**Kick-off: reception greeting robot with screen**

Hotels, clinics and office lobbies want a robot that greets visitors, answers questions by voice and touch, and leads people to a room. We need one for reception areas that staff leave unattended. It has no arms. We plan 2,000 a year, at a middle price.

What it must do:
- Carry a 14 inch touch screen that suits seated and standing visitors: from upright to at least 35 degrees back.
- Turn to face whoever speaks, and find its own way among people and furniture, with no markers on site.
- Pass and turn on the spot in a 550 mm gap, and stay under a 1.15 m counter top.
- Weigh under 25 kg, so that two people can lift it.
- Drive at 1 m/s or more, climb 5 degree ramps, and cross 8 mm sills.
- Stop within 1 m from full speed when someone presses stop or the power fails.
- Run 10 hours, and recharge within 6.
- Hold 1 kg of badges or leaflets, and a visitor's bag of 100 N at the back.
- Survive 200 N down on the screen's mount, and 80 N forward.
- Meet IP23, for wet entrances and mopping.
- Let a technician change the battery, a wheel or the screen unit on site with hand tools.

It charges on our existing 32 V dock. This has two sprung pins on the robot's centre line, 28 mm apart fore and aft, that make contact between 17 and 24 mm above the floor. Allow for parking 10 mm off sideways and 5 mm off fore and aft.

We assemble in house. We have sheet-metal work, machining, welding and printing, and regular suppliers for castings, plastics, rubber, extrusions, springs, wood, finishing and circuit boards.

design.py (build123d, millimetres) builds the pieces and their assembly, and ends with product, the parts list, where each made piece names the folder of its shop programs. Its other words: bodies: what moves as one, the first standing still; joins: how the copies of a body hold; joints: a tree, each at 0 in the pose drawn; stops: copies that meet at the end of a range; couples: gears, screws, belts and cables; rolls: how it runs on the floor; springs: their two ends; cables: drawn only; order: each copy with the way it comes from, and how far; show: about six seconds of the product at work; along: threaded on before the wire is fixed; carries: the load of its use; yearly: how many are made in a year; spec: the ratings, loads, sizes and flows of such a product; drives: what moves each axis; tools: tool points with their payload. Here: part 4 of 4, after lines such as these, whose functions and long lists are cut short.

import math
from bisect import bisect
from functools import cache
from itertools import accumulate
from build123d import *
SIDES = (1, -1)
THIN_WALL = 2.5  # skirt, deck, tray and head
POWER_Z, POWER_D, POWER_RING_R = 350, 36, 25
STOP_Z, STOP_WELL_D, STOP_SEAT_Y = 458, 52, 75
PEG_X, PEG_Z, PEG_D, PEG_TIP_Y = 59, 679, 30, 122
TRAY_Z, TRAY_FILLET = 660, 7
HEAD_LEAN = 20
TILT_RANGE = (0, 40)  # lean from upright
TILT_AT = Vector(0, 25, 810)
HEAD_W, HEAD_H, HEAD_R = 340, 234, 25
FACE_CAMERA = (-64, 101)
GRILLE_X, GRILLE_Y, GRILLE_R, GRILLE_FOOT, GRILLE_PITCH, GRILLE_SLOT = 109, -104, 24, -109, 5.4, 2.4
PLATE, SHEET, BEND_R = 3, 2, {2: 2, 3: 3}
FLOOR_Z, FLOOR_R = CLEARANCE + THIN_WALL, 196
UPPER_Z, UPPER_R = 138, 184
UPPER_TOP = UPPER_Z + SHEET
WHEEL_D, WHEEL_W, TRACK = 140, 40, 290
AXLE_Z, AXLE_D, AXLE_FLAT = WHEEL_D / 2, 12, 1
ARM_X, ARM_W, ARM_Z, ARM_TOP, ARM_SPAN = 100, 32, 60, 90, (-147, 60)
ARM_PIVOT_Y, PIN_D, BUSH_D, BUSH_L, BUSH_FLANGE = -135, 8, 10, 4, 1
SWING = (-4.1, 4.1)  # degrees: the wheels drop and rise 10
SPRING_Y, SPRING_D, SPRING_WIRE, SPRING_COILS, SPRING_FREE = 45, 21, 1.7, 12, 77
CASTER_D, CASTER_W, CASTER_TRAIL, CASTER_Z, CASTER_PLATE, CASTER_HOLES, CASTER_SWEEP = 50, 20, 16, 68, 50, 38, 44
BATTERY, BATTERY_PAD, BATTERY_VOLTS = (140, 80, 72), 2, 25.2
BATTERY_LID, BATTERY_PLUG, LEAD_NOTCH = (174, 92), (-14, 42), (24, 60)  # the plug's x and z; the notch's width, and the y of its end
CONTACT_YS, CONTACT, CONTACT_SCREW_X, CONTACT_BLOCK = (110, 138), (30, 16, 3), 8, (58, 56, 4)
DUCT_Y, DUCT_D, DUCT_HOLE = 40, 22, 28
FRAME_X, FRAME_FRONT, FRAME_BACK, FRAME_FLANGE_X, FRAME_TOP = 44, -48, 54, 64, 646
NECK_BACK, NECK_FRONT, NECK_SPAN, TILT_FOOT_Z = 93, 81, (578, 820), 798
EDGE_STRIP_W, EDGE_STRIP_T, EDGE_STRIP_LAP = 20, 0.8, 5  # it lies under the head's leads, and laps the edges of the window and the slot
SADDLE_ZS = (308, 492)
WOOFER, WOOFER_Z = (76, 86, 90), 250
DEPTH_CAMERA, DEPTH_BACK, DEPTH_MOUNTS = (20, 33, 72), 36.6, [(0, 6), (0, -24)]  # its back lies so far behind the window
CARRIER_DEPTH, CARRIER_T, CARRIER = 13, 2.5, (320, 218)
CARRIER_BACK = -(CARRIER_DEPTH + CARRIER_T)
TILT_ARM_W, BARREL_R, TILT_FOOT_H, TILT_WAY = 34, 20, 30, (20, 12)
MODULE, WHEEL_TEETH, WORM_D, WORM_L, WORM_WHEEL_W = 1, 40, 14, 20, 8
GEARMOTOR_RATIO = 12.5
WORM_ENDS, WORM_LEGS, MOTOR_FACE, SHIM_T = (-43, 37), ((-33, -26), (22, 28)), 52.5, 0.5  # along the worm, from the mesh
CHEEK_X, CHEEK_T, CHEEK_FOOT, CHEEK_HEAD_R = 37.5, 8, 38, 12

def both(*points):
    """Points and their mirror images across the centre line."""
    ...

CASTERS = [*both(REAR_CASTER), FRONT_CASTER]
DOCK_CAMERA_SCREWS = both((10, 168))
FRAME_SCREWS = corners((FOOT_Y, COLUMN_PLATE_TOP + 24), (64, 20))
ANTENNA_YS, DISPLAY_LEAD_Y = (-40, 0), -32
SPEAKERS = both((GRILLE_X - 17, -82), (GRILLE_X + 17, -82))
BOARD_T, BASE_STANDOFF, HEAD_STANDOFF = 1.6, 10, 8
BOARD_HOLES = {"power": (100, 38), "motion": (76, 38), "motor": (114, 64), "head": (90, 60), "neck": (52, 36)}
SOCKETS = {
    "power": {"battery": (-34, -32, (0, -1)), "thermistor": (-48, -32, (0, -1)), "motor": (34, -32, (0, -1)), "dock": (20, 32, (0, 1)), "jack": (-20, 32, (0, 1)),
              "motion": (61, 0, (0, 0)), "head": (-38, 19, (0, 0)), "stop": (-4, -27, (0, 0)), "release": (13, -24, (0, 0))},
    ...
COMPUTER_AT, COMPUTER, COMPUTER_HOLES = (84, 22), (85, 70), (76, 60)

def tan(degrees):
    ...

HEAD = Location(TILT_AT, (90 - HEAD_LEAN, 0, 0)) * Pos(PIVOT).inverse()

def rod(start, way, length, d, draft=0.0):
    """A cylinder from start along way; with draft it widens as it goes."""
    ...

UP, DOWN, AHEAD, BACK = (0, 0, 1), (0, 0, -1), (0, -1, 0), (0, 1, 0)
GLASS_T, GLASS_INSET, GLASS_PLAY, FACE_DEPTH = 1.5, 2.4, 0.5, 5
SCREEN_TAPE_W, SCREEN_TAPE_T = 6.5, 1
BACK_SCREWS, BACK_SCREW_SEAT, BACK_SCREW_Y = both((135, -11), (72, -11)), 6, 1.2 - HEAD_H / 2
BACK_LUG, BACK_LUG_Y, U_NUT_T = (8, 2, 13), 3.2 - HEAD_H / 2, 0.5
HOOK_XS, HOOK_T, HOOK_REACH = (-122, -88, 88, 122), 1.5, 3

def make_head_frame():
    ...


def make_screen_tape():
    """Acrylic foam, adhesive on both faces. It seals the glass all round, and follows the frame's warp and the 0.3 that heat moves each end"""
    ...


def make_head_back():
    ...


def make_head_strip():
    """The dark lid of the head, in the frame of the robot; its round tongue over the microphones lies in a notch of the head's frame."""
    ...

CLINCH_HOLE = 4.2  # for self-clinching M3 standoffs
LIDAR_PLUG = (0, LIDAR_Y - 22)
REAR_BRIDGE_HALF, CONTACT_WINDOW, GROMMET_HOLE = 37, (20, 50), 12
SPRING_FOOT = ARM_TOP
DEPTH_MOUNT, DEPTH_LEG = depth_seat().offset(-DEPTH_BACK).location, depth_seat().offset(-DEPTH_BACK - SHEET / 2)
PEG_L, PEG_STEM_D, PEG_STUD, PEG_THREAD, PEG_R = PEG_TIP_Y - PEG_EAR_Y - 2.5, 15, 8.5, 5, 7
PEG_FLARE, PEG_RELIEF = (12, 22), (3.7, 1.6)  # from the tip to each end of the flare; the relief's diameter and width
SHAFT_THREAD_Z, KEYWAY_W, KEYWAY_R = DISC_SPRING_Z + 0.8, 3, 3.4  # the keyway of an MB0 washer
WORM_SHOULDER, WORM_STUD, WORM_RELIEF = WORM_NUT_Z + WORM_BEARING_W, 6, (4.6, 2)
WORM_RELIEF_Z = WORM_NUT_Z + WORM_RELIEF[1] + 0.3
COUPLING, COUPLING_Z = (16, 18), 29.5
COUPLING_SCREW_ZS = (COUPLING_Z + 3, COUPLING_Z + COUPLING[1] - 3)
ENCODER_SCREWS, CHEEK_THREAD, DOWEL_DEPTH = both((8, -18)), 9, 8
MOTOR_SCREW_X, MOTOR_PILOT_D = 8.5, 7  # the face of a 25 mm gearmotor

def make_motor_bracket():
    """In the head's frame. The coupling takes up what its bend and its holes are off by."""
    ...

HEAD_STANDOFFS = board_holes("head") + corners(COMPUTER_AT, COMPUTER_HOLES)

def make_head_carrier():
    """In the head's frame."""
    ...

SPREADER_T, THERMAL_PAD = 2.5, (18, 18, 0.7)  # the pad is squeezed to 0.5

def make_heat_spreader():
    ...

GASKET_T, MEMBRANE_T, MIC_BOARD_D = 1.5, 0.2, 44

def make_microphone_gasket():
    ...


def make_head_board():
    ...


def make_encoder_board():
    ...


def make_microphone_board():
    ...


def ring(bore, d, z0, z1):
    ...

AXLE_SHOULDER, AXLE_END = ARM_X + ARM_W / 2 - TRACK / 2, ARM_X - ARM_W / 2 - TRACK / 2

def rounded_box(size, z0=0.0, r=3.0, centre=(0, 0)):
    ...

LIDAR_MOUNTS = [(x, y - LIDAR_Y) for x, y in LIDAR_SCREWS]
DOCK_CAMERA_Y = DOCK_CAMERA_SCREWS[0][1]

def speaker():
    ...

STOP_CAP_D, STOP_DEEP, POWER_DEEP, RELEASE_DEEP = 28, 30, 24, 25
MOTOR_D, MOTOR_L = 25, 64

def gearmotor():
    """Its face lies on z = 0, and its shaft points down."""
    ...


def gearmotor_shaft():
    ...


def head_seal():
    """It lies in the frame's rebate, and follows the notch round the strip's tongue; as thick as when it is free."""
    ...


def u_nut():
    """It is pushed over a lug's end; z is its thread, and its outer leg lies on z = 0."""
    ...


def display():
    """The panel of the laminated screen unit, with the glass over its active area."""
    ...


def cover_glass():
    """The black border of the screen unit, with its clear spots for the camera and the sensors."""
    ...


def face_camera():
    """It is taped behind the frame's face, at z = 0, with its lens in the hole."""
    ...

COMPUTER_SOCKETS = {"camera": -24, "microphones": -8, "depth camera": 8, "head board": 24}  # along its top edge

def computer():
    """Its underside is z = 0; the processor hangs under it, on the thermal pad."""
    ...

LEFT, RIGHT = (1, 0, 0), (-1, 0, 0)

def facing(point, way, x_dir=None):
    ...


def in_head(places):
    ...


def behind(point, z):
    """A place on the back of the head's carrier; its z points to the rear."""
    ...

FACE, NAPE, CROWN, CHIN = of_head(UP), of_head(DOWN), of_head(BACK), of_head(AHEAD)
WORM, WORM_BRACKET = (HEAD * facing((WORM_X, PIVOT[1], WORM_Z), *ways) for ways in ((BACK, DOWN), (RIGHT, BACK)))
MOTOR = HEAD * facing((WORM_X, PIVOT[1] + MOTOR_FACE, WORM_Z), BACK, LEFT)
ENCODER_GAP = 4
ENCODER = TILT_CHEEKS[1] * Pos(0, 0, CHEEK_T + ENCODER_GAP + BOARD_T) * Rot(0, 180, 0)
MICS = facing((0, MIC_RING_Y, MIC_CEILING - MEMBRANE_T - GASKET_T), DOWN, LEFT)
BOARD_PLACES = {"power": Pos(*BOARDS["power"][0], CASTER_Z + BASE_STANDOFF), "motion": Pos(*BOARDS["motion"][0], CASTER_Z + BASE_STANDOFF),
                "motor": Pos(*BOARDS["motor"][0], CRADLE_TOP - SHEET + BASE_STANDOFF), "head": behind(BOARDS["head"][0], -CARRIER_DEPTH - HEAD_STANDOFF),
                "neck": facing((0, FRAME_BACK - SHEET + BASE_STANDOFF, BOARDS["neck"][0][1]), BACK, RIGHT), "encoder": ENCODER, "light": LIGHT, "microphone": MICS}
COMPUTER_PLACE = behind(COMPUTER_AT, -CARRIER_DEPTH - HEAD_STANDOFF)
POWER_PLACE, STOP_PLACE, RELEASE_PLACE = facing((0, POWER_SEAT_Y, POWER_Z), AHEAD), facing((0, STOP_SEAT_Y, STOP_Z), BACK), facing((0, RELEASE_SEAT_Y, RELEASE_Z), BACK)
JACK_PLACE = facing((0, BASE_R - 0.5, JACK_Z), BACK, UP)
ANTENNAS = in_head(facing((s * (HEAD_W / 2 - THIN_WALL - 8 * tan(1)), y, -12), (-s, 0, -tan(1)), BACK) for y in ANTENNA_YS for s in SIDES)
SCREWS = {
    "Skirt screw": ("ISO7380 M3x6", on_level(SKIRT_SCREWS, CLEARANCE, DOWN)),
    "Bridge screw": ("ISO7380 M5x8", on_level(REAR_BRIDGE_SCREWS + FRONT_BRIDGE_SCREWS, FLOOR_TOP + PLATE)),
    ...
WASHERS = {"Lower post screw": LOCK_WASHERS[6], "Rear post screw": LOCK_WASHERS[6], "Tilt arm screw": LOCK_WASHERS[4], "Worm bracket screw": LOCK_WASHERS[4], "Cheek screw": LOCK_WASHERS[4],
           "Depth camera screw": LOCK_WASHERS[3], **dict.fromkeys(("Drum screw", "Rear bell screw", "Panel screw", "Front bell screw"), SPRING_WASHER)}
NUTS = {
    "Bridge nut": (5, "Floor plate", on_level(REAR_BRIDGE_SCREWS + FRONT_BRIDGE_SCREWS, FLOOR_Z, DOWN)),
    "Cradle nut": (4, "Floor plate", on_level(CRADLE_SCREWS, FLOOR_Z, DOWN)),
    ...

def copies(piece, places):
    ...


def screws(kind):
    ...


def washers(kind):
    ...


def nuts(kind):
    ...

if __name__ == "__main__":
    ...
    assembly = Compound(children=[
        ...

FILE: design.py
        HEAD * make_motor_bracket(),  # Motor bracket-1
        *nuts("Motor bracket nut"),  # Motor bracket nut
        MOTOR * gearmotor(),  # Tilt motor-1
        WORM * Pos(0, 0, MOTOR_FACE) * gearmotor_shaft(),  # Tilt motor shaft-1
        ENCODER * make_encoder_board(),  # Encoder board-1
        *copies(ring(2.7, 5, 0, ENCODER_GAP), [ENCODER * Pos(*p, BOARD_T) for p in ENCODER_SCREWS]),  # Encoder spacer
        HEAD * make_head_carrier(),  # Head carrier-1
        *nuts("Speaker nut"),  # Speaker nut
        *copies(ring(3, CLINCH_HOLE, 0, HEAD_STANDOFF), [behind(p, -CARRIER_DEPTH) for p in HEAD_STANDOFFS]),  # Head board standoff
        BOARD_PLACES["head"] * make_head_board(),  # Head board-1
        behind(COMPUTER_AT, CARRIER_BACK) * make_heat_spreader(),  # Heat spreader-1
        behind(COMPUTER_AT, CARRIER_BACK - SPREADER_T) * rounded_box(THERMAL_PAD, r=0.5),  # Thermal pad-1
        COMPUTER_PLACE * computer(),  # Computer-1
        *copies(speaker(), [behind(p, CARRIER_BACK) for p in SPEAKERS]),  # Speaker
        HEAD * make_head_frame(),  # Head frame-1
        HEAD * Pos(*FACE_CAMERA, -FACE_DEPTH) * face_camera(),  # Face camera-1
        *copies(rounded_box((34, 11, 0.4), r=1), ANTENNAS),  # Antenna
        HEAD * head_seal(),  # Head seal-1
        HEAD * make_head_back(),  # Head back-1
        *copies(u_nut(), in_head(facing((x, BACK_LUG_Y - U_NUT_T - 0.05, z), BACK, RIGHT) for x, z in BACK_SCREWS)),  # U-nut
        Location() * make_head_strip(),  # Head strip-1
        MICS * Pos(0, 0, -GASKET_T) * rod((0, 0, 0), DOWN, MEMBRANE_T, MIC_BOARD_D + 1),  # Microphone membrane-1
        MICS * Pos(0, 0, -GASKET_T) * make_microphone_gasket(),  # Microphone gasket-1
        MICS * make_microphone_board(),  # Microphone board-1
        HEAD * Pos(0, 0, -GLASS_T - SCREEN_TAPE_T) * make_screen_tape(),  # Screen tape-1
        HEAD * display(),  # Display-1
        HEAD * cover_glass(),  # Cover glass-1
        *screws("Skirt screw"),  # Skirt screw
        *screws("Bridge screw"),  # Bridge screw
        *screws("Caster screw"),  # Caster screw
        *screws("Fork screw"),  # Fork screw
        *screws("Axle screw"),  # Axle screw
        *screws("Lid screw"),  # Lid screw
        *screws("Cradle screw"),  # Cradle screw
        *screws("Contact screw"),  # Contact screw
        *screws("Contact block screw"),  # Contact block screw
        *screws("Base board screw"),  # Base board screw
        *screws("Lower standoff screw"),  # Lower standoff screw
        *screws("Upper standoff screw"),  # Upper standoff screw
        *screws("Lidar screw"),  # Lidar screw
        *screws("Dock camera screw"),  # Dock camera screw
        *screws("Lower post screw"),  # Lower post screw
        *screws("Front post screw"),  # Front post screw
        *screws("Rear post screw"),  # Rear post screw
        *screws("Drum screw"),  # Drum screw
        *screws("Deck screw"),  # Deck screw
        *screws("Foot screw"),  # Foot screw
        *screws("Frame screw"),  # Frame screw
        *screws("Neck board screw"),  # Neck board screw
        *screws("Neck screw"),  # Neck screw
        *screws("Tray screw"),  # Tray screw
        *screws("Tilt arm screw"),  # Tilt arm screw
        *screws("Spine foot screw"),  # Spine foot screw
        *screws("Rear bell screw"),  # Rear bell screw
        *screws("Woofer screw"),  # Woofer screw
        *screws("Depth camera screw"),  # Depth camera screw
        *screws("Depth bracket screw"),  # Depth bracket screw
        *screws("Light board screw"),  # Light board screw
        *screws("Panel screw"),  # Panel screw
        *screws("Front bell screw"),  # Front bell screw
        *screws("Shaft set screw"),  # Shaft set screw
        *screws("Coupling screw"),  # Coupling screw
        *screws("Motor screw"),  # Motor screw
        *screws("Motor bracket screw"),  # Motor bracket screw
        *screws("Bearing cap screw"),  # Bearing cap screw
        *screws("Worm bracket screw"),  # Worm bracket screw
        *screws("Cheek screw"),  # Cheek screw
        *screws("Encoder screw"),  # Encoder screw
        *screws("Head board screw"),  # Head board screw
        *screws("Speaker screw"),  # Speaker screw
        *screws("Carrier screw"),  # Carrier screw
        *screws("Head back screw"),  # Head back screw
        *washers("Lower post screw"),  # Lower post lock washer
        *washers("Rear post screw"),  # Rear post lock washer
        *washers("Tilt arm screw"),  # Tilt arm lock washer
        *washers("Worm bracket screw"),  # Worm bracket lock washer
        *washers("Cheek screw"),  # Cheek lock washer
        *washers("Depth camera screw"),  # Depth camera lock washer
        *washers("Drum screw"),  # Drum spring washer
        *washers("Rear bell screw"),  # Rear bell spring washer
        *washers("Panel screw"),  # Panel spring washer
        *washers("Front bell screw"),  # Front bell spring washer
    ])

# ---------------------------------------------------------------- harness
BEND = 3.3  # a cable's bend radius, in diameters
PLUG_DEPTH = {"encoder": 2, "power": 8.5, "motor": 8.5}  # how far a lead goes into a socket that lies flat


def cable(d, *stretches, finish="black rubber"):
    """Each stretch is a body and the corners of the cable's way on it; between two stretches the cable hangs free."""
    through = []
    for body, way in stretches:
        way = [Vector(p) for p in way]
        runs = [(b - a).normalized() for a, b in zip(way, way[1:])]
        points = [(way[0], runs[0])]
        for corner, a, b in zip(way[1:], runs, runs[1:]):
            short = BEND * d * tan(a.get_angle(b) / 2)
            points += [(corner - a * short, a), (corner + b * short, b)]
        through += [[body, [round(v, 2) for v in p], [round(v, 3) for v in run]] for p, run in [*points, (way[-1], runs[-1])]]
    return {"d": d, "finish": finish, "through": through}


def on(place, *points):
    return [(place * Pos(p)).position for p in points]


def out_of(board, name, length):
    """A cable's end in a socket, and its first corner."""
    x, y, way = SOCKETS[board][name]
    end = Vector(x, y, BOARD_T + 2.8) - Vector(way) * PLUG_DEPTH.get(board, 5.5)
    return on(BOARD_PLACES[board], end, Vector(x, y, end.Z) + Vector(way if any(way) else UP) * length)


def into(board, name, length):
    return out_of(board, name, length)[::-1]


def into_computer(name, length):
    return on(COMPUTER_PLACE, *((COMPUTER_SOCKETS[name], COMPUTER[1] / 2 - 1 + y, BOARD_T + 3) for y in (length, 0)))


def duct(x, y, *levels):
    return [(x, DUCT_Y + y, z) for z in levels]


def to_neck(name, x, y):
    """Through the upper cable saddle and the frame's window, into the neck board."""
    return [(x, y, SADDLE_ZS[1] - 10), (x, y, SADDLE_ZS[1] + 16), *into("neck", name, 44)]


def up_the_neck(name, x):
    """From its socket on the neck board up the back of the neck bracket, through its slot and along the tilt arm's way."""
    (end, _), rear = out_of("neck", "head " + name, 0), NECK_BACK + EDGE_STRIP_T + 2.1
    return [end, (end.X, rear, end.Z), (end.X, rear, end.Z + 30), (x, rear, PEG_Z + 50), (x, rear, TILT_FOOT_Z), (x, TILT_AT.Y - BARREL_R - 1, TILT_FOOT_Z)]


def hub_cables(hand, s):
    x = s * (TRACK / 2 + AXLE_SHOULDER + 4.5)
    return [cable(d, ("base", out_of("motor", f"{hand} {name}", 10)), ("swing frame", [(x, y, AXLE_Z + 15), (x, y, AXLE_Z + 7)])) for name, d, y in (("phases", 4.5, 3), ("sensors", 3.5, -3))]


def contact_wire(y, x, turn, finish):
    z, (end, _) = CONTACT_WINDOW[1], out_of("power", "dock", 0)
    return cable(2.5, ("base", [(0, y, FLOOR_Z + 4), (0, y, z), (x, turn, z), (x, 176, z), (x, 176, end.Z), (x, end.Y, end.Z)]), finish=finish)


def twin(*way):
    """A speaker's two cores, side by side."""
    return [cable(1.4, ("head", [p + Vector(FACE) * 0.72 * s for p in way]), finish=finish) for s, finish in zip(SIDES, (RED, "black rubber"))]


def antenna_lead(k):
    s, y, out = SIDES[k % 2], ANTENNA_YS[k // 2], 150 + 4 * (k // 2)
    end = COMPUTER_AT[1] + (-12, 4, -4, 12)[k]
    over = [(-out, 87 - k, -17.5), (out, 87 - k, -17.5)] if s < 0 else []
    way = [(s * (HEAD_W / 2 - THIN_WALL - 0.4), y, -17), (s * out, y, -17.5), *over, (out, end, -25.6), (COMPUTER_AT[0] + COMPUTER[0] / 2 - 2, end, -25.6)]
    return cable(1.1, ("head", on(HEAD, *way)), finish="grey rubber")


SPEAKER_TOP, RED, (EARTH_Y, EARTH_Z) = SPEAKERS[0][1] + 14, "red rubber", FRAME_SCREWS[0]
CABLES = [
    # the base
    cable(5, ("base", [*((BATTERY_PLUG[0], y, BATTERY_PLUG[1]) for y in (BATTERY[1] / 2 - 1, 62)), *into("power", "battery", 14)]), finish=RED),
    cable(2, ("base", [*((BATTERY_PLUG[0] - 7, y, BATTERY_PLUG[1]) for y in (BATTERY[1] / 2 - 1, 58)), *into("power", "thermistor", 14)]), finish="white rubber"),
    contact_wire(CONTACT_YS[0], CONTACT_WINDOW[0] + 2, 130, RED), contact_wire(CONTACT_YS[1], CONTACT_WINDOW[0] - 2, 148, "black rubber"),
    cable(3.5, ("base", [*on(JACK_PLACE, (0, 0, -12), (0, 0, -28)), *into("power", "jack", 20)])),
    cable(5, ("base", [*out_of("power", "motor", 14), *into("motor", "supply", 14)]), finish=RED),
    cable(5, ("base", [*out_of("power", "motion", 18), (78, 70, 100), (78, -70, 100), *into("motion", "supply", 18)])),
    cable(4, ("base", [*out_of("motion", "motor", 35.5), into("motor", "control", 0)[1]])),
    *(c for hand, s in (("left", 1), ("right", -1)) for c in hub_cables(hand, s)),
    cable(3, ("base", [(*LIDAR_PLUG, UPPER_TOP + 1), (*LIDAR_PLUG, 118), *into("motion", "lidar", 35.6)])),
    cable(3, ("base", [(-8, DOCK_CAMERA_Y - 11, 124), (-8, 140, 124), (-78, 90, 104), (-78, -70, 100), *into("motion", "camera", 18)])),
    # through the duct in the lidar slot and up the column; the green wire bonds the frame
    cable(3, ("base", [*out_of("power", "stop", 46), *duct(0, -5, 128.4, STOP_Z), *on(STOP_PLACE, (0, 0, 1 - STOP_DEEP))]), finish=RED),
    cable(4, ("base", [*out_of("power", "release", 42), *duct(5, 5, 124.4, 340), *on(RELEASE_PLACE, (0, 0, -RELEASE_DEEP - 14), (0, 0, 1 - RELEASE_DEEP))])),
    cable(2.5, ("base", [*out_of("motion", "button", 48), *duct(-5, -6, 130.4, POWER_Z), *on(POWER_PLACE, (0, 0, -POWER_DEEP - 20), (0, 0, 1 - POWER_DEEP))])),
    cable(2.5, ("base", [*out_of("motion", "light", 48), *duct(5, -6, 130.4, 520), *into("light", "supply", 20)])),
    cable(2, ("base", [*on(BOARD_PLACES["power"], *((-BOARD_HOLES["power"][0] / 2 - 3, -BOARD_HOLES["power"][1] / 2 - 2, z) for z in (1, 54))), *duct(-1, 9, 132, EARTH_Z),
                       (-22, DUCT_Y + 9, EARTH_Z), *((x - FRAME_X, EARTH_Y, EARTH_Z) for x in (14, SHEET + 2.5))]), finish="green rubber"),
    # to the neck board
    cable(4, ("base", [*out_of("power", "head", 42), *duct(-5, 5, 124.4, 320), (-7.5, 40, 380), *to_neck("supply", -7.5, 40)])),
    cable(2.5, ("base", [(12, 10, WOOFER_Z + WOOFER[2] / 2 - 1), (12, 10, 440), *to_neck("woofer", -1, 39)])),
    cable(3, ("base", [*on(DEPTH_MOUNT, (DEPTH_CAMERA[0] / 2 - 1, 0, 10), (24, 0, 10)), (24, 24, 440), *to_neck("camera", 7, 44)])),
    # the head's harness: three leads from the neck board, through the tilt joint; the woofer's is twisted, and the depth camera's shielded
    cable(4, ("base", up_the_neck("supply", -3.5)), ("head", [*on(HEAD, (-14, -26, -25.4)), *into("head", "supply", 12)])),
    cable(2.5, ("base", up_the_neck("woofer", 0.2)), ("head", [*on(HEAD, (-9, -26, -25.4)), *into("head", "woofer", 17)])),
    cable(3, ("base", up_the_neck("camera", 3.4)),
          ("head", [*on(HEAD, (-4.5, -26, -25.4), (-4.5, 30, -25.4), (-4.5, 55, -32), (-4.5, 80, -32), (40, 80, -32)), *into_computer("depth camera", 24)])),
    # the head
    cable(3.5, ("head", [*out_of("head", "computer", 14), *into_computer("head board", 15)])),
    cable(2.5, ("head", [*on(MOTOR, (0, 4, MOTOR_L - 4), (0, 4, MOTOR_L + 11)), *on(HEAD, (-2, 66, -39)), *into("head", "motor", 10)]), finish=RED),
    cable(2, ("head", [*out_of("encoder", "head", 12), *into("head", "encoder", 11)])),
    cable(2, ("head", [*out_of("microphone", "computer", 12), *into_computer("microphones", 34)])),
    cable(2, ("head", [*on(HEAD, (FACE_CAMERA[0] + 18, FACE_CAMERA[1], -10), (FACE_CAMERA[0] + 18, FACE_CAMERA[1], -22)), *into_computer("camera", 42)])),
    cable(1, ("head", [*on(HEAD, (COMPUTER_AT[0], DISPLAY_LEAD_Y, -6), (COMPUTER_AT[0], DISPLAY_LEAD_Y, -25.6), (COMPUTER_AT[0], COMPUTER_AT[1] - COMPUTER[1] / 2 + 1, -25.6))]), finish="white rubber"),
    *twin(*on(HEAD, (-84, SPEAKER_TOP, -22), (-84, -54, -22), (-76, -40, -24)), *into("head", "right speakers", 12)),
    *twin(*on(HEAD, (78, -90, -21), (66, -90, -21), (54, -100, -21), (-62, -100, -21)), *into("head", "left speakers", 18)),
    *(c for s in SIDES for c in twin(*on(HEAD, *((s * (GRILLE_X + x), SPEAKER_TOP + y, -22) for x, y in ((-8, 0), (-8, 12), (8, 12), (8, 0)))))),
    *(antenna_lead(k) for k in range(4)),
]


# ---------------------------------------------------------------- the product
def n(name, *numbers):
    """Copies by their numbers."""
    return [f"{name}-{k}" for k in numbers or (1,)]


def first(name, count):
    return n(name, *range(1, count + 1))


def each(kind):
    return first(kind, len(SCREWS[kind][1]))


def washer_of(kind):
    return kind.replace("screw", WASHERS[kind][0])


def under(kind):
    """The washers under a kind of screw."""
    return first(washer_of(kind), len(SCREWS[kind][1]))


def put(names, way, travel=40):
    return {"put": names, "from": list(way), "travel": travel}


def lay(*names):
    return {"put": [c for group in names for c in group]}


def fasten(kind, way, *numbers):
    return put(n(kind, *numbers) if numbers else each(kind), way, 16)


def secure(kind, way):
    return [put(under(kind), way, 16), fasten(kind, way)]


def clinch(kind, way, *numbers):
    return put(n(kind, *numbers) if numbers else first(kind, len(NUTS[kind][2])), way, 5)


def group(name, way, travel, *steps):
    """What is built aside, and then put in as one."""
    return [{"group": name, "steps": list(steps)}, put(["@" + name], way, travel)]


def made(material, finish, folder=None):
    return {"material": material, "finish": finish, "folder": folder}


def bought(name, finish, material, grams, threads=()):
    return {"bought": name, "finish": finish, "material": material, "grams": grams, **({"threads": list(threads)} if threads else {})}


def thread(d, pitch, start, end, male=False):
    return {"male": male, "d": d, "pitch": pitch, "from": list(start), "to": list(end)}


def tapped_m3(points, deep):
    return [thread(3, 0.5, (*p, 0), (*p, deep)) for p in points]


WHITE, BLACK, GRAPHITE, GREY, SILVER = "#f1f1f5 plastic", "#232325 plastic", "#3b3b3e plastic", "#4d4d50 plastic", "#b4b2b9 plastic"
STEEL, ZINC, POWDER, TURNING_STEEL = "mild steel S235", "zinc steel", "black paint", "free-cutting steel 11SMnPb30"
HUB_MOTOR = "brushless hub motor 140 mm, 24 V 100 W, direct drive, two sealed 6001 bearings, Hall sensors and 4096 count encoder"
CASTER = "swivel plate caster 50 mm, 30 kg"
TILT_MOTOR = "DC motor 25 mm, 24 V 10 W, with planetary gearbox 12.5:1"
SCREEN_UNIT = "14 inch 1920 x 1080 touch display with laminated cover glass, 12 V 6 W"
STOP_BUTTON = "emergency stop button 16 mm, latching, twist release, two NC contacts, 30 V 3 A"
RELEASE_BUTTON, POWER_BUTTON = "latching push button 16 mm, two NC contacts, 30 V 5 A", "lit push button 22 mm with 36 mm bezel, 30 V 1 A"
WORM_BEARING = "flanged ball bearing F608, 8 x 22 x 7"
STEEL_DENSITY = 0.00785  # g/mm3

PIECES = {
    **{name: made("ABS", finish) for name, finish in (("Skirt", GRAPHITE), ("Drum", WHITE), ("Deck", "#9d9ca6 plastic"), ("Front bell", WHITE), ("Rear bell", WHITE),
                                                       ("Surround", GREY), ("Left hatch", BLACK), ("Right hatch", BLACK))},
    **{name: made("PC-ABS", finish) for name, finish in (("Front panel", BLACK), ("Spine cover", BLACK), ("Band", GRAPHITE), ("Tray", SILVER), ("Head frame", GRAPHITE),
                                                          ("Head back", WHITE), ("Head strip", GRAPHITE))},
    "Grille": made("foam", "#414143 fabric"),
    "Light guide": made("acrylic", "#52e3ee plastic"), "Depth window": made("acrylic", "#17171a plastic"), "Rear window": made("acrylic", "#55555a plastic"),
    **{name: made(STEEL, POWDER) for name in ("Floor plate", "Column plate")},
    **{name: made(STEEL, ZINC) for name in ("Upper plate", "Rear bridge", "Front bridge", "Swing arm", "Cross tube", "Axle nut plate", "Axle clamp", "Arm fork", "Frame foot", "Column frame",
                                            "Neck bracket", "Peg ear", "Depth bracket", "Motor bracket")},
    **{name: made("stainless steel 304", "stainless steel") for name in ("Keyed washer", "Worm shim")},
    "Chassis standoff": made(TURNING_STEEL, ZINC), "Slot post": made(TURNING_STEEL, "blackened steel"), "Pivot pin": made("stainless steel 303", "stainless steel"), "Spring": made("spring steel", "spring steel"),
    **{name: made("foam", "black foam") for name in ("Battery pad", "Microphone gasket", "Depth gasket", "Screen tape")}, "Tray mat": made("silicone", "#8b8a8e rubber"),
    "Contact block": made("acetal (POM)", "black plastic"), "Charging contact": made("brass C260", "nickel"),
    "Peg": {**made("aluminium 6061-T6", "#a9a8b2 anodised aluminium"), "threads": [thread(PEG_THREAD, 0.8, (0, 0, -PEG_RELIEF[1]), (0, 0, -PEG_STUD), True)]},
    "Tilt arm": made("aluminium 6061-T6", "#2c2c2e anodised aluminium"), **{name: made("aluminium 6061-T6", "aluminium") for name in ("Bearing cheek", "Worm bracket", "Bearing cap")},
    "Tilt shaft": {**made("stainless steel 303", "stainless steel"), "threads": [thread(10, 0.75, (0, 0, SHAFT_THREAD_Z), (0, 0, CHEEK_X), True)]},

    "Worm": {**made("steel C45", "steel"), "threads": [thread(WORM_STUD, 1, (0, 0, WORM_RELIEF_Z - WORM_RELIEF[1]), (0, 0, WORM_ENDS[0]), True)]},
    "Worm wheel": made("phosphor bronze", "bronze"),
    **{name: made("aluminium 5052-H32", "aluminium") for name in ("Battery cradle", "Battery lid", "Head carrier", "Heat spreader")},
    **{name.capitalize() + " board": made("FR4", "green") for name in BOARD_PLACES},
    **{kind: {"bought": name} for kind, (name, _) in SCREWS.items()},
    **{washer_of(kind): bought(f"{standard}, {bore} x {d} x {t}", ZINC, "spring steel", round(STEEL_DENSITY * math.pi / 4 * (d * d - bore * bore) * t, 2))
       for kind, (_, standard, (bore, d, t)) in WASHERS.items()},
    **{kind: {"bought": f"CLINCH M{d}"} for kind, (d, _, _) in NUTS.items()},
    **{name: {"bought": standard} for name, standard in (
        ("Terminal nut", "ISO10511 M3"), ("Contact washer", "ISO7089 M3"), ("Worm nut", "ISO7040 M6"), ("Jack nut", "ISO4035 M8x1"), ("Charging jack", "JACK 5.5x2.1"), ("Pivot clip", "DIN6799 6"), ("Base board standoff", "STANDOFF M3x10"),
        ("Head board standoff", "STANDOFF M3x8"), ("Neck board standoff", "STANDOFF M3x10"), ("Cheek dowel", "ISO2338 3x8"), ("Bracket dowel", "ISO2338 3x8"),
        *((f"{place} bearing {part} ring", "BEARING 688") for place in ("Tilt", "Tail") for part in ("inner", "outer")))},
    "Caster plate": bought(CASTER, ZINC, "steel", 65), "Caster fork": bought(CASTER, "black paint", "steel", 50), "Caster wheel": bought(CASTER, "black rubber", "TPU", 40),
    "Hub stator": bought(HUB_MOTOR, "copper", "steel", 980), "Hub rim": bought(HUB_MOTOR, "black paint", "aluminium", 250), "Hub magnet ring": bought(HUB_MOTOR, "steel", "steel", 230),
    "Hub cover": bought(HUB_MOTOR, "black paint", "aluminium", 90), "Hub encoder": bought(HUB_MOTOR, "green plastic", "FR4", 10),
    "Hub bearing inner ring": bought(HUB_MOTOR, "steel", "steel", 6), "Hub bearing outer ring": bought(HUB_MOTOR, "steel", "steel", 15), "Tyre": bought(HUB_MOTOR, "black rubber", "TPU", 180),
    "Pivot bush": bought("flanged plain bush 8 x 10 x 4", "grey plastic", "acetal", 0.4), "Buffer": bought("rubber buffer sleeve 9.6 x 16 x 11", "black rubber", "rubber", 1.7),
    "Lower spacer": bought("nylon spacer 10.2 x 16 x 32", "white plastic", "PA6", 4.4), "Upper spacer": bought("nylon spacer 10.2 x 16 x 23.5", "white plastic", "PA6", 3.2),
    "Contact sleeve": bought("brass spacer 3.2 x 5 x 4, nickel-plated", "nickel", "brass", 0.4), "Ring terminal": bought("ring terminal M3 for 1 mm2, tinned", "nickel", "copper", 0.5),
    "Conical washer": bought("conical spring washer DIN 6796 3, 3.2 x 7 x 0.6", ZINC, "spring steel", 0.14),
    "Sealing washer": bought("bonded sealing washer M4, stainless with EPDM", "stainless steel", "stainless steel", 0.25),
    "Drain hose": {**bought("silicone hose 5.6 x 8", "black rubber", "silicone", 19), "flexible": True},
    "Head seal": bought("self-adhesive strip of closed-cell EPDM foam 1.6 x 1.2", "black foam", "foam", 0.4),
    "U-nut": bought("spring steel U-nut M3 for a 2 mm panel", "blackened steel", "spring steel", 0.6, [thread(3, 0.5, (0, 0, BACK_LUG[1] + 0.6), (0, 0, BACK_LUG[1] + 2.6))]),
    "Microphone membrane": bought("self-adhesive acoustic membrane, water-repellent polyester mesh, 45 across", "black plastic", "PET", 0.1),
    "Grommet": bought("push-in grommet 7 x 12 for 3 mm sheet", "black rubber", "rubber", 1), "Cable saddle": bought("adhesive cable saddle", "white plastic", "PA6", 1.2),
    "Edge strip": bought("self-adhesive edge protection strip, solid EPDM 20 x 0.8", "black rubber", "rubber", 1.3),
    "Thermal pad": bought("thermal pad 18 x 18, 3 W/mK", "grey rubber", "silicone", 0.6),
    "Battery": bought("lithium-ion battery pack 25.2 V 14 Ah, 7S4P 18650, with protection board and thermistor", "#2d5fa8 plastic", "plastic", 1550),
    "Lidar": bought("2D lidar 360 degrees, 5 V 2 W", "black plastic", "plastic", 180, tapped_m3(LIDAR_MOUNTS, 7)),
    "Dock camera": bought("infrared docking camera module, 5 V 0.5 W", "black plastic", "plastic", 20, tapped_m3([(x, 0) for x, _ in DOCK_CAMERA_SCREWS], -7)),
    "Depth camera": bought("structured light depth camera, USB, 5 V 2.5 W", "#3a3f4a plastic", "aluminium", 70, tapped_m3(DEPTH_MOUNTS, 7)),
    "Woofer": bought("boxed woofer 4 ohm 14 W", "black plastic", "plastic", 380), "Speaker": bought("boxed speaker 8 ohm 4 W", "#30445c plastic", "plastic", 22),
    "Stop switch": bought(STOP_BUTTON, "black plastic", "plastic", 14, [thread(16, 1, (0, 0, 0), (0, 0, -10), True)]), "Stop cap": bought(STOP_BUTTON, "#c8202a plastic", "plastic", 4),
    **{name: bought("panel nut M16 x 1", ZINC, "brass", 3, [thread(16, 1, (0, 0, 0), (0, 0, 3))]) for name in ("Stop nut", "Release nut")},
    "Release button": bought(RELEASE_BUTTON, WHITE, "plastic", 11, [thread(16, 1, (0, 0, 0), (0, 0, -10), True)]),
    "Power button": bought(POWER_BUTTON, GREY, "plastic", 25, [thread(22, 1, (0, 0, 0), (0, 0, -10), True)]),
    "Power nut": bought("panel nut M22 x 1", ZINC, "brass", 4, [thread(22, 1, (0, 0, 0), (0, 0, 3))]),
    "Friction washer": bought("friction lining washer 10 x 34 x 1, for running in grease", "brown plastic", "phenolic laminate", 1.5),
    "Disc spring": bought("disc spring DIN 2093 28 x 10.2 x 1.5, 2.2 free, 2700 N at 1.7", "blackened steel", "spring steel", 6.3),
    "Clutch nut": bought("slotted lock nut KM0, M10 x 0.75", "steel", "steel", 4.5, [thread(10, 0.75, (0, 0, 0), (0, 0, 4))]), "Tab washer": bought("tab washer MB0", "steel", "steel", 1.5),
    "Wave washer": {**bought("wave washer for a 16 mm bearing, 1.3 free, 20 N at 1", "spring steel", "spring steel", 0.12), "flexible": True},
    "Coupling": bought("Oldham coupling 16 x 18, bores 6 and 4, 0.7 N m", "aluminium", "aluminium", 7, [thread(3, 0.5, (COUPLING[0] / 2, 0, z), (3, 0, z)) for z in COUPLING_SCREW_ZS]),
    "Cable sleeve": bought("slit silicone sleeve 16 x 1", "black rubber", "silicone", 1.8),
    "Worm bearing inner ring": bought(WORM_BEARING, "steel", "steel", 3.5), "Worm bearing outer ring": bought(WORM_BEARING, "steel", "steel", 10),
    "Tilt motor": bought(TILT_MOTOR, "steel", "steel", 110, tapped_m3(both((MOTOR_SCREW_X, 0)), 5)), "Tilt motor shaft": bought(TILT_MOTOR, "steel", "steel", 2),
    "Encoder magnet": bought("diametrically magnetised disc magnet 6 x 2.5, NdFeB N35", "nickel", "steel", 0.53),
    "Encoder spacer": bought("nylon spacer 2.7 x 5 x 4", "white plastic", "PA6", 0.1),
    "Computer": bought("eight-core computer module, 8 GB, 64 GB, Wi-Fi and 4G, 12 V 8 W", "#1d4f35 plastic", "FR4", 60),
    "Face camera": bought("camera module 13 MP with light sensor, 5 V 1 W", "#59607a plastic", "plastic", 6),
    "Antenna": bought("adhesive film antenna", "black plastic", "PET", 0.5),
    "Display": bought(SCREEN_UNIT, "#35384a plastic", "glass", 530), "Cover glass": bought(SCREEN_UNIT, "#2c2c2e plastic", "glass", 80),
}
for name, piece in PIECES.items():
    if "folder" in piece:
        piece["folder"] = name.lower().replace(" ", "_")

HANDS = (("left", 1, 1), ("right", -1, 2))
CASTER_NAMES = ("left", "right", "front")


def pair(name, k):
    """The two copies on the left (1) or the right (2)."""
    return n(name, 2 * k - 1, 2 * k)


def hub_fixed(k):
    return n("Hub stator", k) + n("Hub encoder", k) + pair("Hub bearing inner ring", k)


def hub_turning(k):
    return n("Hub rim", k) + n("Hub magnet ring", k) + n("Hub cover", k) + n("Tyre", k) + pair("Hub bearing outer ring", k)


def ones(*names):
    return [f"{name}-1" for name in names]


BODIES = {
    "base": ["Floor plate-1"],
    "swing frame": first("Swing arm", 2) + n("Cross tube") + first("Axle clamp", 2) + first("Axle nut plate", 2) + first("Pivot bush", 4) + each("Axle screw") + hub_fixed(1) + hub_fixed(2),
    **{f"{hand} wheel": hub_turning(k) for hand, _, k in HANDS},
    **{f"{name} caster {part}": n(f"Caster {part}", k + 1) for k, name in enumerate(CASTER_NAMES) for part in ("fork", "wheel")},
    "head": ones("Head frame", "Head back", "Head strip", "Head carrier", "Head board", "Computer", "Heat spreader", "Display", "Cover glass", "Face camera", "Microphone board",
                 "Microphone gasket", "Encoder board", "Worm bracket", "Worm shim", "Worm bearing outer ring", "Tail bearing outer ring", "Bearing cap", "Motor bracket", "Tilt motor",
                 "Wave washer", "Thermal pad", "Screen tape", "Head seal", "Microphone membrane")
    + first("U-nut", 4) + first("Bearing cheek", 2) + first("Tilt bearing outer ring", 2) + first("Encoder spacer", 2) + first("Cheek dowel", 4) + first("Speaker", 4) + first("Antenna", 4)
    + first("Head board standoff", 8) + first("Speaker nut", 8) + first("Motor bracket nut", 2) + first("Bracket dowel", 2) + under("Worm bracket screw") + under("Cheek screw")
    + [c for kind in ("Motor", "Motor bracket", "Bearing cap", "Worm bracket", "Cheek", "Encoder", "Head board", "Speaker", "Carrier", "Head back") for c in each(kind + " screw")],
    "worm": ones("Worm", "Worm nut", "Coupling", "Tilt motor shaft", "Worm bearing inner ring", "Tail bearing inner ring") + each("Coupling screw"),
}

JOINTS = [
    {"name": "suspension", "type": "hinge", "on": "base", "moves": "swing frame", "at": [ARM_X, ARM_PIVOT_Y, AXLE_Z], "axis": LEFT, "range": SWING},
    *({"name": f"{hand} wheel", "type": "hinge", "on": "swing frame", "moves": f"{hand} wheel", "at": [s * TRACK / 2, 0, AXLE_Z], "axis": LEFT} for hand, s, _ in HANDS),
    *({"name": f"{name} caster swivel", "type": "hinge", "on": "base", "moves": f"{name} caster fork", "at": [*c, CASTER_Z - 9], "axis": UP} for name, c in zip(CASTER_NAMES, CASTERS)),
    *({"name": f"{name} caster roll", "type": "hinge", "on": f"{name} caster fork", "moves": f"{name} caster wheel", "at": [c[0], c[1] + CASTER_TRAIL, CASTER_D / 2], "axis": LEFT}
      for name, c in zip(CASTER_NAMES, CASTERS)),
    {"name": "head tilt", "type": "hinge", "on": "base", "moves": "head", "at": TILT_AT, "axis": RIGHT, "range": [a - HEAD_LEAN for a in TILT_RANGE]},
    {"name": "worm", "type": "hinge", "on": "head", "moves": "worm", "at": WORM.position, "axis": CROWN},
]

JOINS = [
    *([c, "Swing arm-" + str(k), "press"] for _, _, k in HANDS for c in pair("Pivot bush", k)),
    *([f"Base board standoff-{k + 1}", ("Rear bridge-1", "Front bridge-1", "Battery cradle-1")[k // 4], "press"] for k in range(12)),
    *([c, "Head carrier-1", "press"] for c in first("Head board standoff", 8) + first("Cheek dowel", 4) + first("Bracket dowel", 2)),
    *([c, "Column frame-1", "press"] for c in first("Neck board standoff", 4)),
    *([c, f"{sheet}-1", "press"] for kind, (_, sheet, places) in NUTS.items() if sheet != "Arm fork" for c in first(kind, len(places))),
    *([c, f"Arm fork-{k}", "press"] for _, _, k in HANDS for c in pair("Fork nut", k)),
    ["Tail bearing outer ring-1", "Worm bracket-1", "press"], ["Cable sleeve-1", "Tilt arm-1", "press"], ["Tray mat-1", "Tray-1", "rests"],
    *([c, f"Chassis standoff-{4 + k}", "press"] for k in (1, 2) for c in n("Buffer", k, k + 2)),
    ["Drain hose-1", "Tray-1", "press"], *([c, "Head back-1", "clamp"] for c in first("U-nut", 4)),
    *([c, "Neck bracket-1", "weld"] for c in first("Peg ear", 2)), *([c, f"Swing arm-{k}", "weld"] for _, _, k in HANDS for c in n("Cross tube") + n("Axle nut plate", k)),  # TIG
    # Only the windows, the light guide, the magnet, the heat spreader and the head strip are glued for good. The band, the surround and the grille
    # lie on stretch-release tape, and come off to show the screws under them; the rest is self-adhesive. All are listed as glue
    *([f"{a}-1", f"{b}-1", "glue"] for a, b in (
        ("Rear window", "Drum"), ("Depth window", "Front panel"), ("Light guide", "Front panel"), ("Band", "Front panel"), ("Surround", "Front bell"), ("Grille", "Front bell"),
        ("Encoder magnet", "Tilt shaft"), ("Heat spreader", "Head carrier"), ("Face camera", "Head frame"), ("Head strip", "Head back"),
        ("Screen tape", "Head frame"), ("Cover glass", "Screen tape"), ("Head seal", "Head frame"), ("Depth gasket", "Depth camera"), ("Microphone membrane", "Head strip"),
        ("Microphone gasket", "Microphone membrane"), ("Microphone board", "Microphone gasket"), ("Battery pad", "Battery lid"), ("Thermal pad", "Heat spreader"), ("Edge strip", "Neck bracket"))),
    ["Battery pad-2", "Battery cradle-1", "glue"], *([c, "Column frame-1", "glue"] for c in first("Cable saddle", 2)),
    *([c, "Head frame-1", "glue"] for c in first("Antenna", 4)),
    *([f"{hand} hatch-1", shell, "snap"] for hand in ("Left", "Right") for shell in ("Front panel-1", "Spine cover-1")),
]


def caster_steps(k):
    return [put(n("Caster plate", k) + n("Caster fork", k) + n("Caster wheel", k), DOWN, 30), fasten("Caster screw", DOWN, *range(4 * k - 3, 4 * k + 1))]


def fork_steps(hand, s, k):
    """One side of the swing frame: its nut plate, its bushes, and the fork on its pin."""
    out, inward = (s, 0, 0), (-s, 0, 0)
    return [put(n("Axle nut plate", k), DOWN, 30), put(n("Pivot bush", 2 * k - 1), out, 10), put(n("Pivot bush", 2 * k), inward, 10),
            *group(hand + " fork", DOWN, 30, lay(n("Arm fork", k)), clinch("Fork nut", UP, 2 * k - 1, 2 * k)), put(n("Pivot pin", k), out, 50), put(pair("Pivot clip", k), UP, 15)]


def spring_steps(_, s, k):
    """Once the swing frame is in: the post through one arm, and what is threaded on it."""
    return [put(n("Chassis standoff", 4 + k), UP, 70), fasten("Lower standoff screw", DOWN, 4 + k), put(n("Buffer", k + 2), UP, 40), put(n("Upper spacer", k), UP, 30), put(n("Spring", k), UP, 55)]


def wheel_steps(_, s, k):
    """A wheel goes in from below, and comes out that way."""
    return [put(hub_fixed(k) + hub_turning(k), DOWN, 130), put(n("Axle clamp", k), DOWN, 50), put(pair("Axle screw", k), DOWN, 40)]


def from_sides(step, kind, way):
    """The four copies on the left, which come from way, and then the four on the right."""
    return [step(kind, way, 1, 2, 3, 4), step(kind, -Vector(way), 5, 6, 7, 8)]


HEAD_STEPS = [
    lay(n("Head frame")), put(n("Antenna", 1, 3), RIGHT, 10), put(n("Antenna", 2, 4), LEFT, 10),
    put(n("Screen tape"), FACE, 10), put(ones("Display", "Cover glass"), FACE, 20), put(n("Head seal"), NAPE, 10), put(n("Face camera"), NAPE),
    *group("carrier", NAPE, 40,
           lay(n("Head carrier")), put(first("Head board standoff", 8), FACE, 12), clinch("Speaker nut", FACE), put(first("Cheek dowel", 4) + first("Bracket dowel", 2), NAPE, 12),
           put(n("Worm shim"), NAPE, 12),
           *group("worm drive", NAPE, 40,
                  lay(n("Worm bracket")), put(ones("Tail bearing inner ring", "Tail bearing outer ring"), CHIN, 65),
                  *group("worm shaft", CHIN, 80, lay(n("Worm")), put(ones("Worm bearing inner ring", "Worm bearing outer ring"), CHIN, 20), put(n("Worm nut"), CHIN, 12)),
                  put(n("Bearing cap"), CHIN, 15), fasten("Bearing cap screw", CHIN), put(n("Coupling"), CROWN, 12), fasten("Coupling screw", NAPE, 1)),
           *secure("Worm bracket screw", FACE),
           *group("tilt motor", CROWN, 12, lay(n("Motor bracket")), clinch("Motor bracket nut", NAPE), put(ones("Tilt motor", "Tilt motor shaft"), CROWN, 20), fasten("Motor screw", CHIN)),
           fasten("Motor bracket screw", FACE), fasten("Coupling screw", NAPE, 2),
           *group("tilt shaft", NAPE, 60,
                  lay(n("Tilt arm")), put(n("Tilt shaft"), RIGHT, 70), fasten("Shaft set screw", AHEAD), put(n("Encoder magnet"), RIGHT, 10), put(n("Cable sleeve"), AHEAD, 35),
                  *(put([c], LEFT, 30) for c in (*ones("Friction washer", "Worm wheel"), "Friction washer-2", *ones("Keyed washer", "Disc spring", "Tab washer", "Clutch nut"))),
                  *(step for hand, s, k in HANDS for step in group(hand + " cheek", (s, 0, 0), 15, lay(n("Bearing cheek", k)), *([put(n("Wave washer"), RIGHT, 10)] if s > 0 else []),
                                                                  put(n("Tilt bearing inner ring", k) + n("Tilt bearing outer ring", k), (-s, 0, 0), 10))),
                  put(first("Encoder spacer", 2), RIGHT, 10), put(n("Encoder board"), RIGHT, 10), fasten("Encoder screw", RIGHT)),
           *secure("Cheek screw", FACE), put(n("Heat spreader"), NAPE), put(n("Thermal pad"), NAPE), put(ones("Head board", "Computer"), NAPE), fasten("Head board screw", NAPE),
           put(first("Speaker", 4), NAPE), fasten("Speaker screw", NAPE)),
    fasten("Carrier screw", NAPE),
    {"group": "back", "steps": [lay(n("Head back")), put(first("U-nut", 4), FACE, 12),
                                *group("microphones", UP, 30, lay(n("Head strip")), *(put([c], DOWN, 15) for c in ones("Microphone membrane", "Microphone gasket", "Microphone board")))]},
    {"put": ["@back"], "path": [tuple(Vector(CROWN) * (HOOK_REACH + 0.3)), tuple(Vector(NAPE) * 130)]}, fasten("Head back screw", CHIN)]

# For service: the battery comes out under its lid; with the lid off, a wheel drops out after its clamp's two screws, and unplugs at its in-line plugs.
# The six lower standoff screws part the chassis, with its wheels, casters and boards, from all above it.
# With the hatches out, two pegs and one screw free the spine cover. Behind it the head unplugs at the neck board, and comes off by its four screws.
# The head opens from behind, by the four screws in its lower edge; the screen stays on its tape.
# The leads: the five that climb the column are plugged into the power and the motion board through the upper plate's windows, before the deck goes on; their free ends
# are passed up its duct, and wait in the frame for their buttons and boards. The head's harness is threaded through the tilt arm before the head is closed.
ORDER = [
    lay(n("Floor plate")), clinch("Bridge nut", DOWN), clinch("Cradle nut", DOWN), clinch("Floor nut", UP),
    *group("rear casters", UP, 80, lay(n("Rear bridge")), put(n("Base board standoff", 1, 2, 3, 4), DOWN, 12), clinch("Rear caster nut", UP), put(n("Grommet"), BACK, 10),
           *caster_steps(1), *caster_steps(2)),
    *group("front caster", UP, 80, lay(n("Front bridge")), put(n("Base board standoff", 5, 6, 7, 8), DOWN, 12), clinch("Front caster nut", UP), *caster_steps(3)), fasten("Bridge screw", UP),
    *group("contacts", DOWN, 15, lay(n("Contact block")), put(first("Charging contact", 2), DOWN, 10), fasten("Contact screw", DOWN), put(first("Contact sleeve", 4), UP, 16),
           put(first("Ring terminal", 2) + first("Contact washer", 2), UP, 12), put(first("Conical washer", 4), UP, 12), put(first("Terminal nut", 4), UP, 12)),
    fasten("Contact block screw", DOWN), put(first("Lower spacer", 2), UP), put(first("Buffer", 2), UP),
    *group("drive", UP, 130, lay(n("Cross tube")), put(n("Swing arm", 1), LEFT, 10), put(n("Swing arm", 2), RIGHT, 10), *(step for hand in HANDS for step in fork_steps(*hand))),
    fasten("Fork screw", DOWN), *(step for hand in HANDS for step in spring_steps(*hand)),
    *group("cradle", UP, 110, lay(n("Battery cradle")), put(n("Base board standoff", 9, 10, 11, 12), DOWN, 12), put(n("Battery pad", 2), DOWN, 80)), fasten("Cradle screw", UP),
    put(ones("Power board", "Motion board", "Motor board"), UP), fasten("Base board screw", UP),
    put(first("Chassis standoff", 4), UP), fasten("Lower standoff screw", DOWN, 1, 2, 3, 4),
    put(n("Skirt"), DOWN, 70), fasten("Skirt screw", DOWN), put(n("Charging jack"), BACK, 20), {"put": n("Jack nut"), "path": [(0, -12, 0), (0, 0, 120)]},
    *(step for hand in HANDS for step in wheel_steps(*hand)),
    *group("upper plate", UP, 40, lay(n("Upper plate")), clinch("Drum nut", DOWN), clinch("Deck nut", DOWN), put(n("Lidar"), UP), fasten("Lidar screw", DOWN),
           put(n("Dock camera"), DOWN), fasten("Dock camera screw", UP), put(first("Slot post", 4), UP), *secure("Lower post screw", DOWN)), fasten("Upper standoff screw", UP),
    put(n("Drum"), UP, 150), *secure("Drum screw", UP), put(n("Rear window"), BACK, 10), put(n("Deck"), UP, 50), fasten("Deck screw", UP),
    *group("column plate", UP, 40, lay(n("Column plate")), clinch("Foot nut", DOWN), put(first("Frame foot", 2), UP), fasten("Foot screw", UP)),
    fasten("Front post screw", UP), *secure("Rear post screw", UP),
    *group("frame", UP, 50, lay(n("Column frame")), clinch("Flange nut", BACK), *from_sides(clinch, "Frame nut", RIGHT), *from_sides(clinch, "Neck nut", RIGHT), clinch("Spine nut", AHEAD),
           clinch("Rear bell nut", AHEAD), clinch("Tray nut", DOWN), put(first("Neck board standoff", 4), AHEAD, 12), put(first("Cable saddle", 2), AHEAD, 110), put(n("Neck board"), BACK), fasten("Neck board screw", BACK)),
    *from_sides(fasten, "Frame screw", LEFT),
    *group("neck", BACK, 70, lay(n("Neck bracket")), put(n("Peg ear", 1), LEFT, 10), put(n("Peg ear", 2), RIGHT, 10), put(n("Edge strip"), BACK, 10)),
    *from_sides(fasten, "Neck screw", LEFT), put(n("Tray"), AHEAD, 200), put(first("Sealing washer", 4), UP, 16), fasten("Tray screw", UP), {"put": n("Drain hose"), "in_place": "threaded"},
    put(n("Woofer"), AHEAD, 90), fasten("Woofer screw", AHEAD),
    *group("depth camera", AHEAD, 40, lay(n("Depth bracket")), put(n("Depth camera"), AHEAD), *secure("Depth camera screw", -DEPTH_LEG.z_dir), put(n("Depth gasket"), DEPTH_LEG.z_dir, 10)),
    fasten("Depth bracket screw", AHEAD),
    *group("chest", AHEAD, 130, lay(n("Front panel")), put(ones("Light guide", "Depth window"), AHEAD, 10), put(n("Light board"), BACK, 20), fasten("Light board screw", BACK)),
    *secure("Panel screw", AHEAD), put(n("Band"), AHEAD, 50), put(n("Rear bell"), BACK, 200), *secure("Rear bell screw", BACK),
    *group("front bell", AHEAD, 200, lay(n("Front bell")), put(n("Power button"), AHEAD, 40), put(n("Power nut"), BACK, 25)), *secure("Front bell screw", AHEAD),
    put(n("Surround"), AHEAD, 70), put(n("Grille"), AHEAD, 70), put(n("Tray mat"), UP, 60),
    *group("head", AHEAD, 200, *HEAD_STEPS), *secure("Tilt arm screw", BACK),
    *group("spine", BACK, 130, lay(n("Spine cover")), put(ones("Stop switch", "Stop cap"), BACK, 50), put(n("Stop nut"), AHEAD, 30), put(n("Release button"), BACK, 30),
           put(n("Release nut"), AHEAD, 20)),
    fasten("Spine foot screw", BACK), put(first("Peg", 2), BACK, 30), put(n("Left hatch"), LEFT, 15), put(n("Right hatch"), RIGHT, 15),
    put(n("Battery"), DOWN, 90), *group("battery lid", DOWN, 20, lay(n("Battery lid")), put(n("Battery pad"), UP, 10)), fasten("Lid screw", DOWN)]

product = {
    "name": "Reception robot with screen head",
    "yearly": 2000,
    "pieces": PIECES,
    "bodies": BODIES,
    "joins": JOINS,
    "joints": JOINTS,
    "stops": [{"joint": "suspension", "at": at, "between": n("Swing arm", k) + n("Buffer", k + 2 * end)} for _, _, k in HANDS for end, at in enumerate(SWING)],
    "springs": [{"copy": f"Spring-{k}", "from": ["swing frame", [s * ARM_X, SPRING_Y, SPRING_FOOT]], "to": ["base", [s * ARM_X, SPRING_Y, UPPER_Z]]} for _, s, k in HANDS],
    "couples": [{"follows": "worm", "drive": "head tilt", "ratio": WHEEL_TEETH, "between": ["Worm-1", "Worm wheel-1"]}],
    # The tilt drive: 3000 rpm through 12.5:1 and 40:1, at 80% and 40%. Its motor could give 32 mN m, 5 N m at the joint; the driver's current limit holds it to 3.
    "drives": [*({"joint": f"{hand} wheel", "by": n("Hub stator", k) + n("Hub magnet ring", k), "rated": 2, "peak": 5, "speed": 990, "brake": False} for hand, _, k in HANDS),
               {"joint": "head tilt", "by": ["Tilt motor-1", "Tilt motor shaft-1"], "rated": 1.5, "peak": 3, "speed": 3000 * 6 / GEARMOTOR_RATIO / WHEEL_TEETH, "brake": True}],
    "rolls": {"along": AHEAD, "wheels": [*([f"{hand} wheel", f"Tyre-{k}"] for hand, _, k in HANDS), *([f"{name} caster roll", f"Caster wheel-{k + 1}"] for k, name in enumerate(CASTER_NAMES))]},
    "tools": [{"on": "Tray-1", "at": [0, -10, TRAY_Z], "payload_kg": 1}],
    "carries": [{"on": ["Tray-1"], "newtons": 10}],
    # Supply rails, all made on the power board; the mains stay in the dock or the adapter:
    #   25.2 V battery rail: from the pack through a 15 A fuse. Its minus is tied to the chassis at one of the power board's standoffs, and from there by a wire to the column frame.
    #   Charging, 3.2 A: the dock's contacts or the jack (32 V) feed the charger through a diode each, a 5 A fuse, a suppressor and a damping capacitor; 120 uF lie on its output.
    #   When the pack is plugged in, a 15 A diode fills the damping capacitor past the charger.
    #   The charger reads the pack's thermistor on a lead of its own; the motion board reads the charger over I2C, and senses the dock and the jack.
    #   25.2 V system rail: through the main switch, a P-FET that the power button closes and the motion board holds. Switched off, only the charger hangs on the pack.
    #   25.2 V motor rail: through a soft-start P-FET and, in series, a 16 A changeover relay; nothing else feeds it. The coil runs through a 0.5 A fuse, the release button,
    #   the stop button's first contact and a transistor, which is off in standby and while the adapter is in the jack. The motor board measures the rail, and so finds a welded contact.
    #   10 A at the peak, on 1.5 mm2 to the motor board; through a 1 A fuse and one core of the 4 mm head lead to the tilt drive.
    #   25.2 V logic rail, 0.5 A: from the system rail, by way of the motion board, to the motor board, which makes its own 12 V and 5 V of it. The stop button doesn't cut it.
    #   12 V, 5 A: step-down converter, with CAN up to the neck board and through the head's harness to the head board, and on to the computer and the display.
    #   5 V, 3 A: step-down converter, to the motion board, the lidar, the dock camera and the light.
    # Drivers and inputs:
    #   Hub motors, 5 A peak each: a three-phase bridge with two shunts each on the motor board, 4.5 mm phase cables; Hall sensors and encoders on 3.5 mm cables to its controller.
    #   They have no friction brake. When the relay drops (stop button, standby, switched off, dead pack), its rest contact lays the motor rail on 0.68 ohm, and the wheels
    #   brake through the bridges' diodes with no controller: from 1.2 m/s in 0.6 m. A contact of the latching release button lies in that loop (4 mm lead), and frees them without power.
    #   Tilt motor, limited to 0.35 A: H bridge on the head board, 2.5 mm lead; the worm holds the head. Its encoder board is read over I2C by the head board.
    #   Stop button: it drops the relay, which cuts all three drives and brakes the wheels; its second contact tells the motion board and the motor board.
    #   Lidar and dock camera: serial inputs of the motion board, which also has the inertial sensor, the power button and the light.
    #   Depth camera (USB, by way of the neck board), face camera, microphones, display and antennas: the computer. Speakers and woofer: two amplifiers with output filters on the head board.
    # The cables are drawn without their plugs, their spare length for service, and the braided sleeve round them in the neck
    "cables": CABLES,
    "order": ORDER,
    "show": [{"move": {"roll": 450}, "seconds": 1.8}, {"move": {"head tilt": 20}, "seconds": 0.8}, {"light": True, "seconds": 0.4}, {"move": {"head tilt": -20}, "seconds": 1.2},
             {"move": {"head tilt": 0}, "seconds": 0.6}, {"move": {"roll": 0}, "seconds": 1.6}],
    "spec": {"size": [410, 410, 1000], "grams": 21000, "volts": BATTERY_VOLTS, "watts": 28, "run_hours": 10, "ip": 23,
             # A visitor leans on the head or bumps it, and hangs a bag on a peg.
             "loads": [*({"on": "Tilt arm-1", "newtons": force, "way": way, "at": TILT_AT} for force, way in ((200, DOWN), (80, AHEAD))),
                       {"on": "Peg-1", "newtons": 100, "way": DOWN, "at": [PEG_X, PEG_TIP_Y - PEG_FLARE[1], PEG_Z]}]},
}
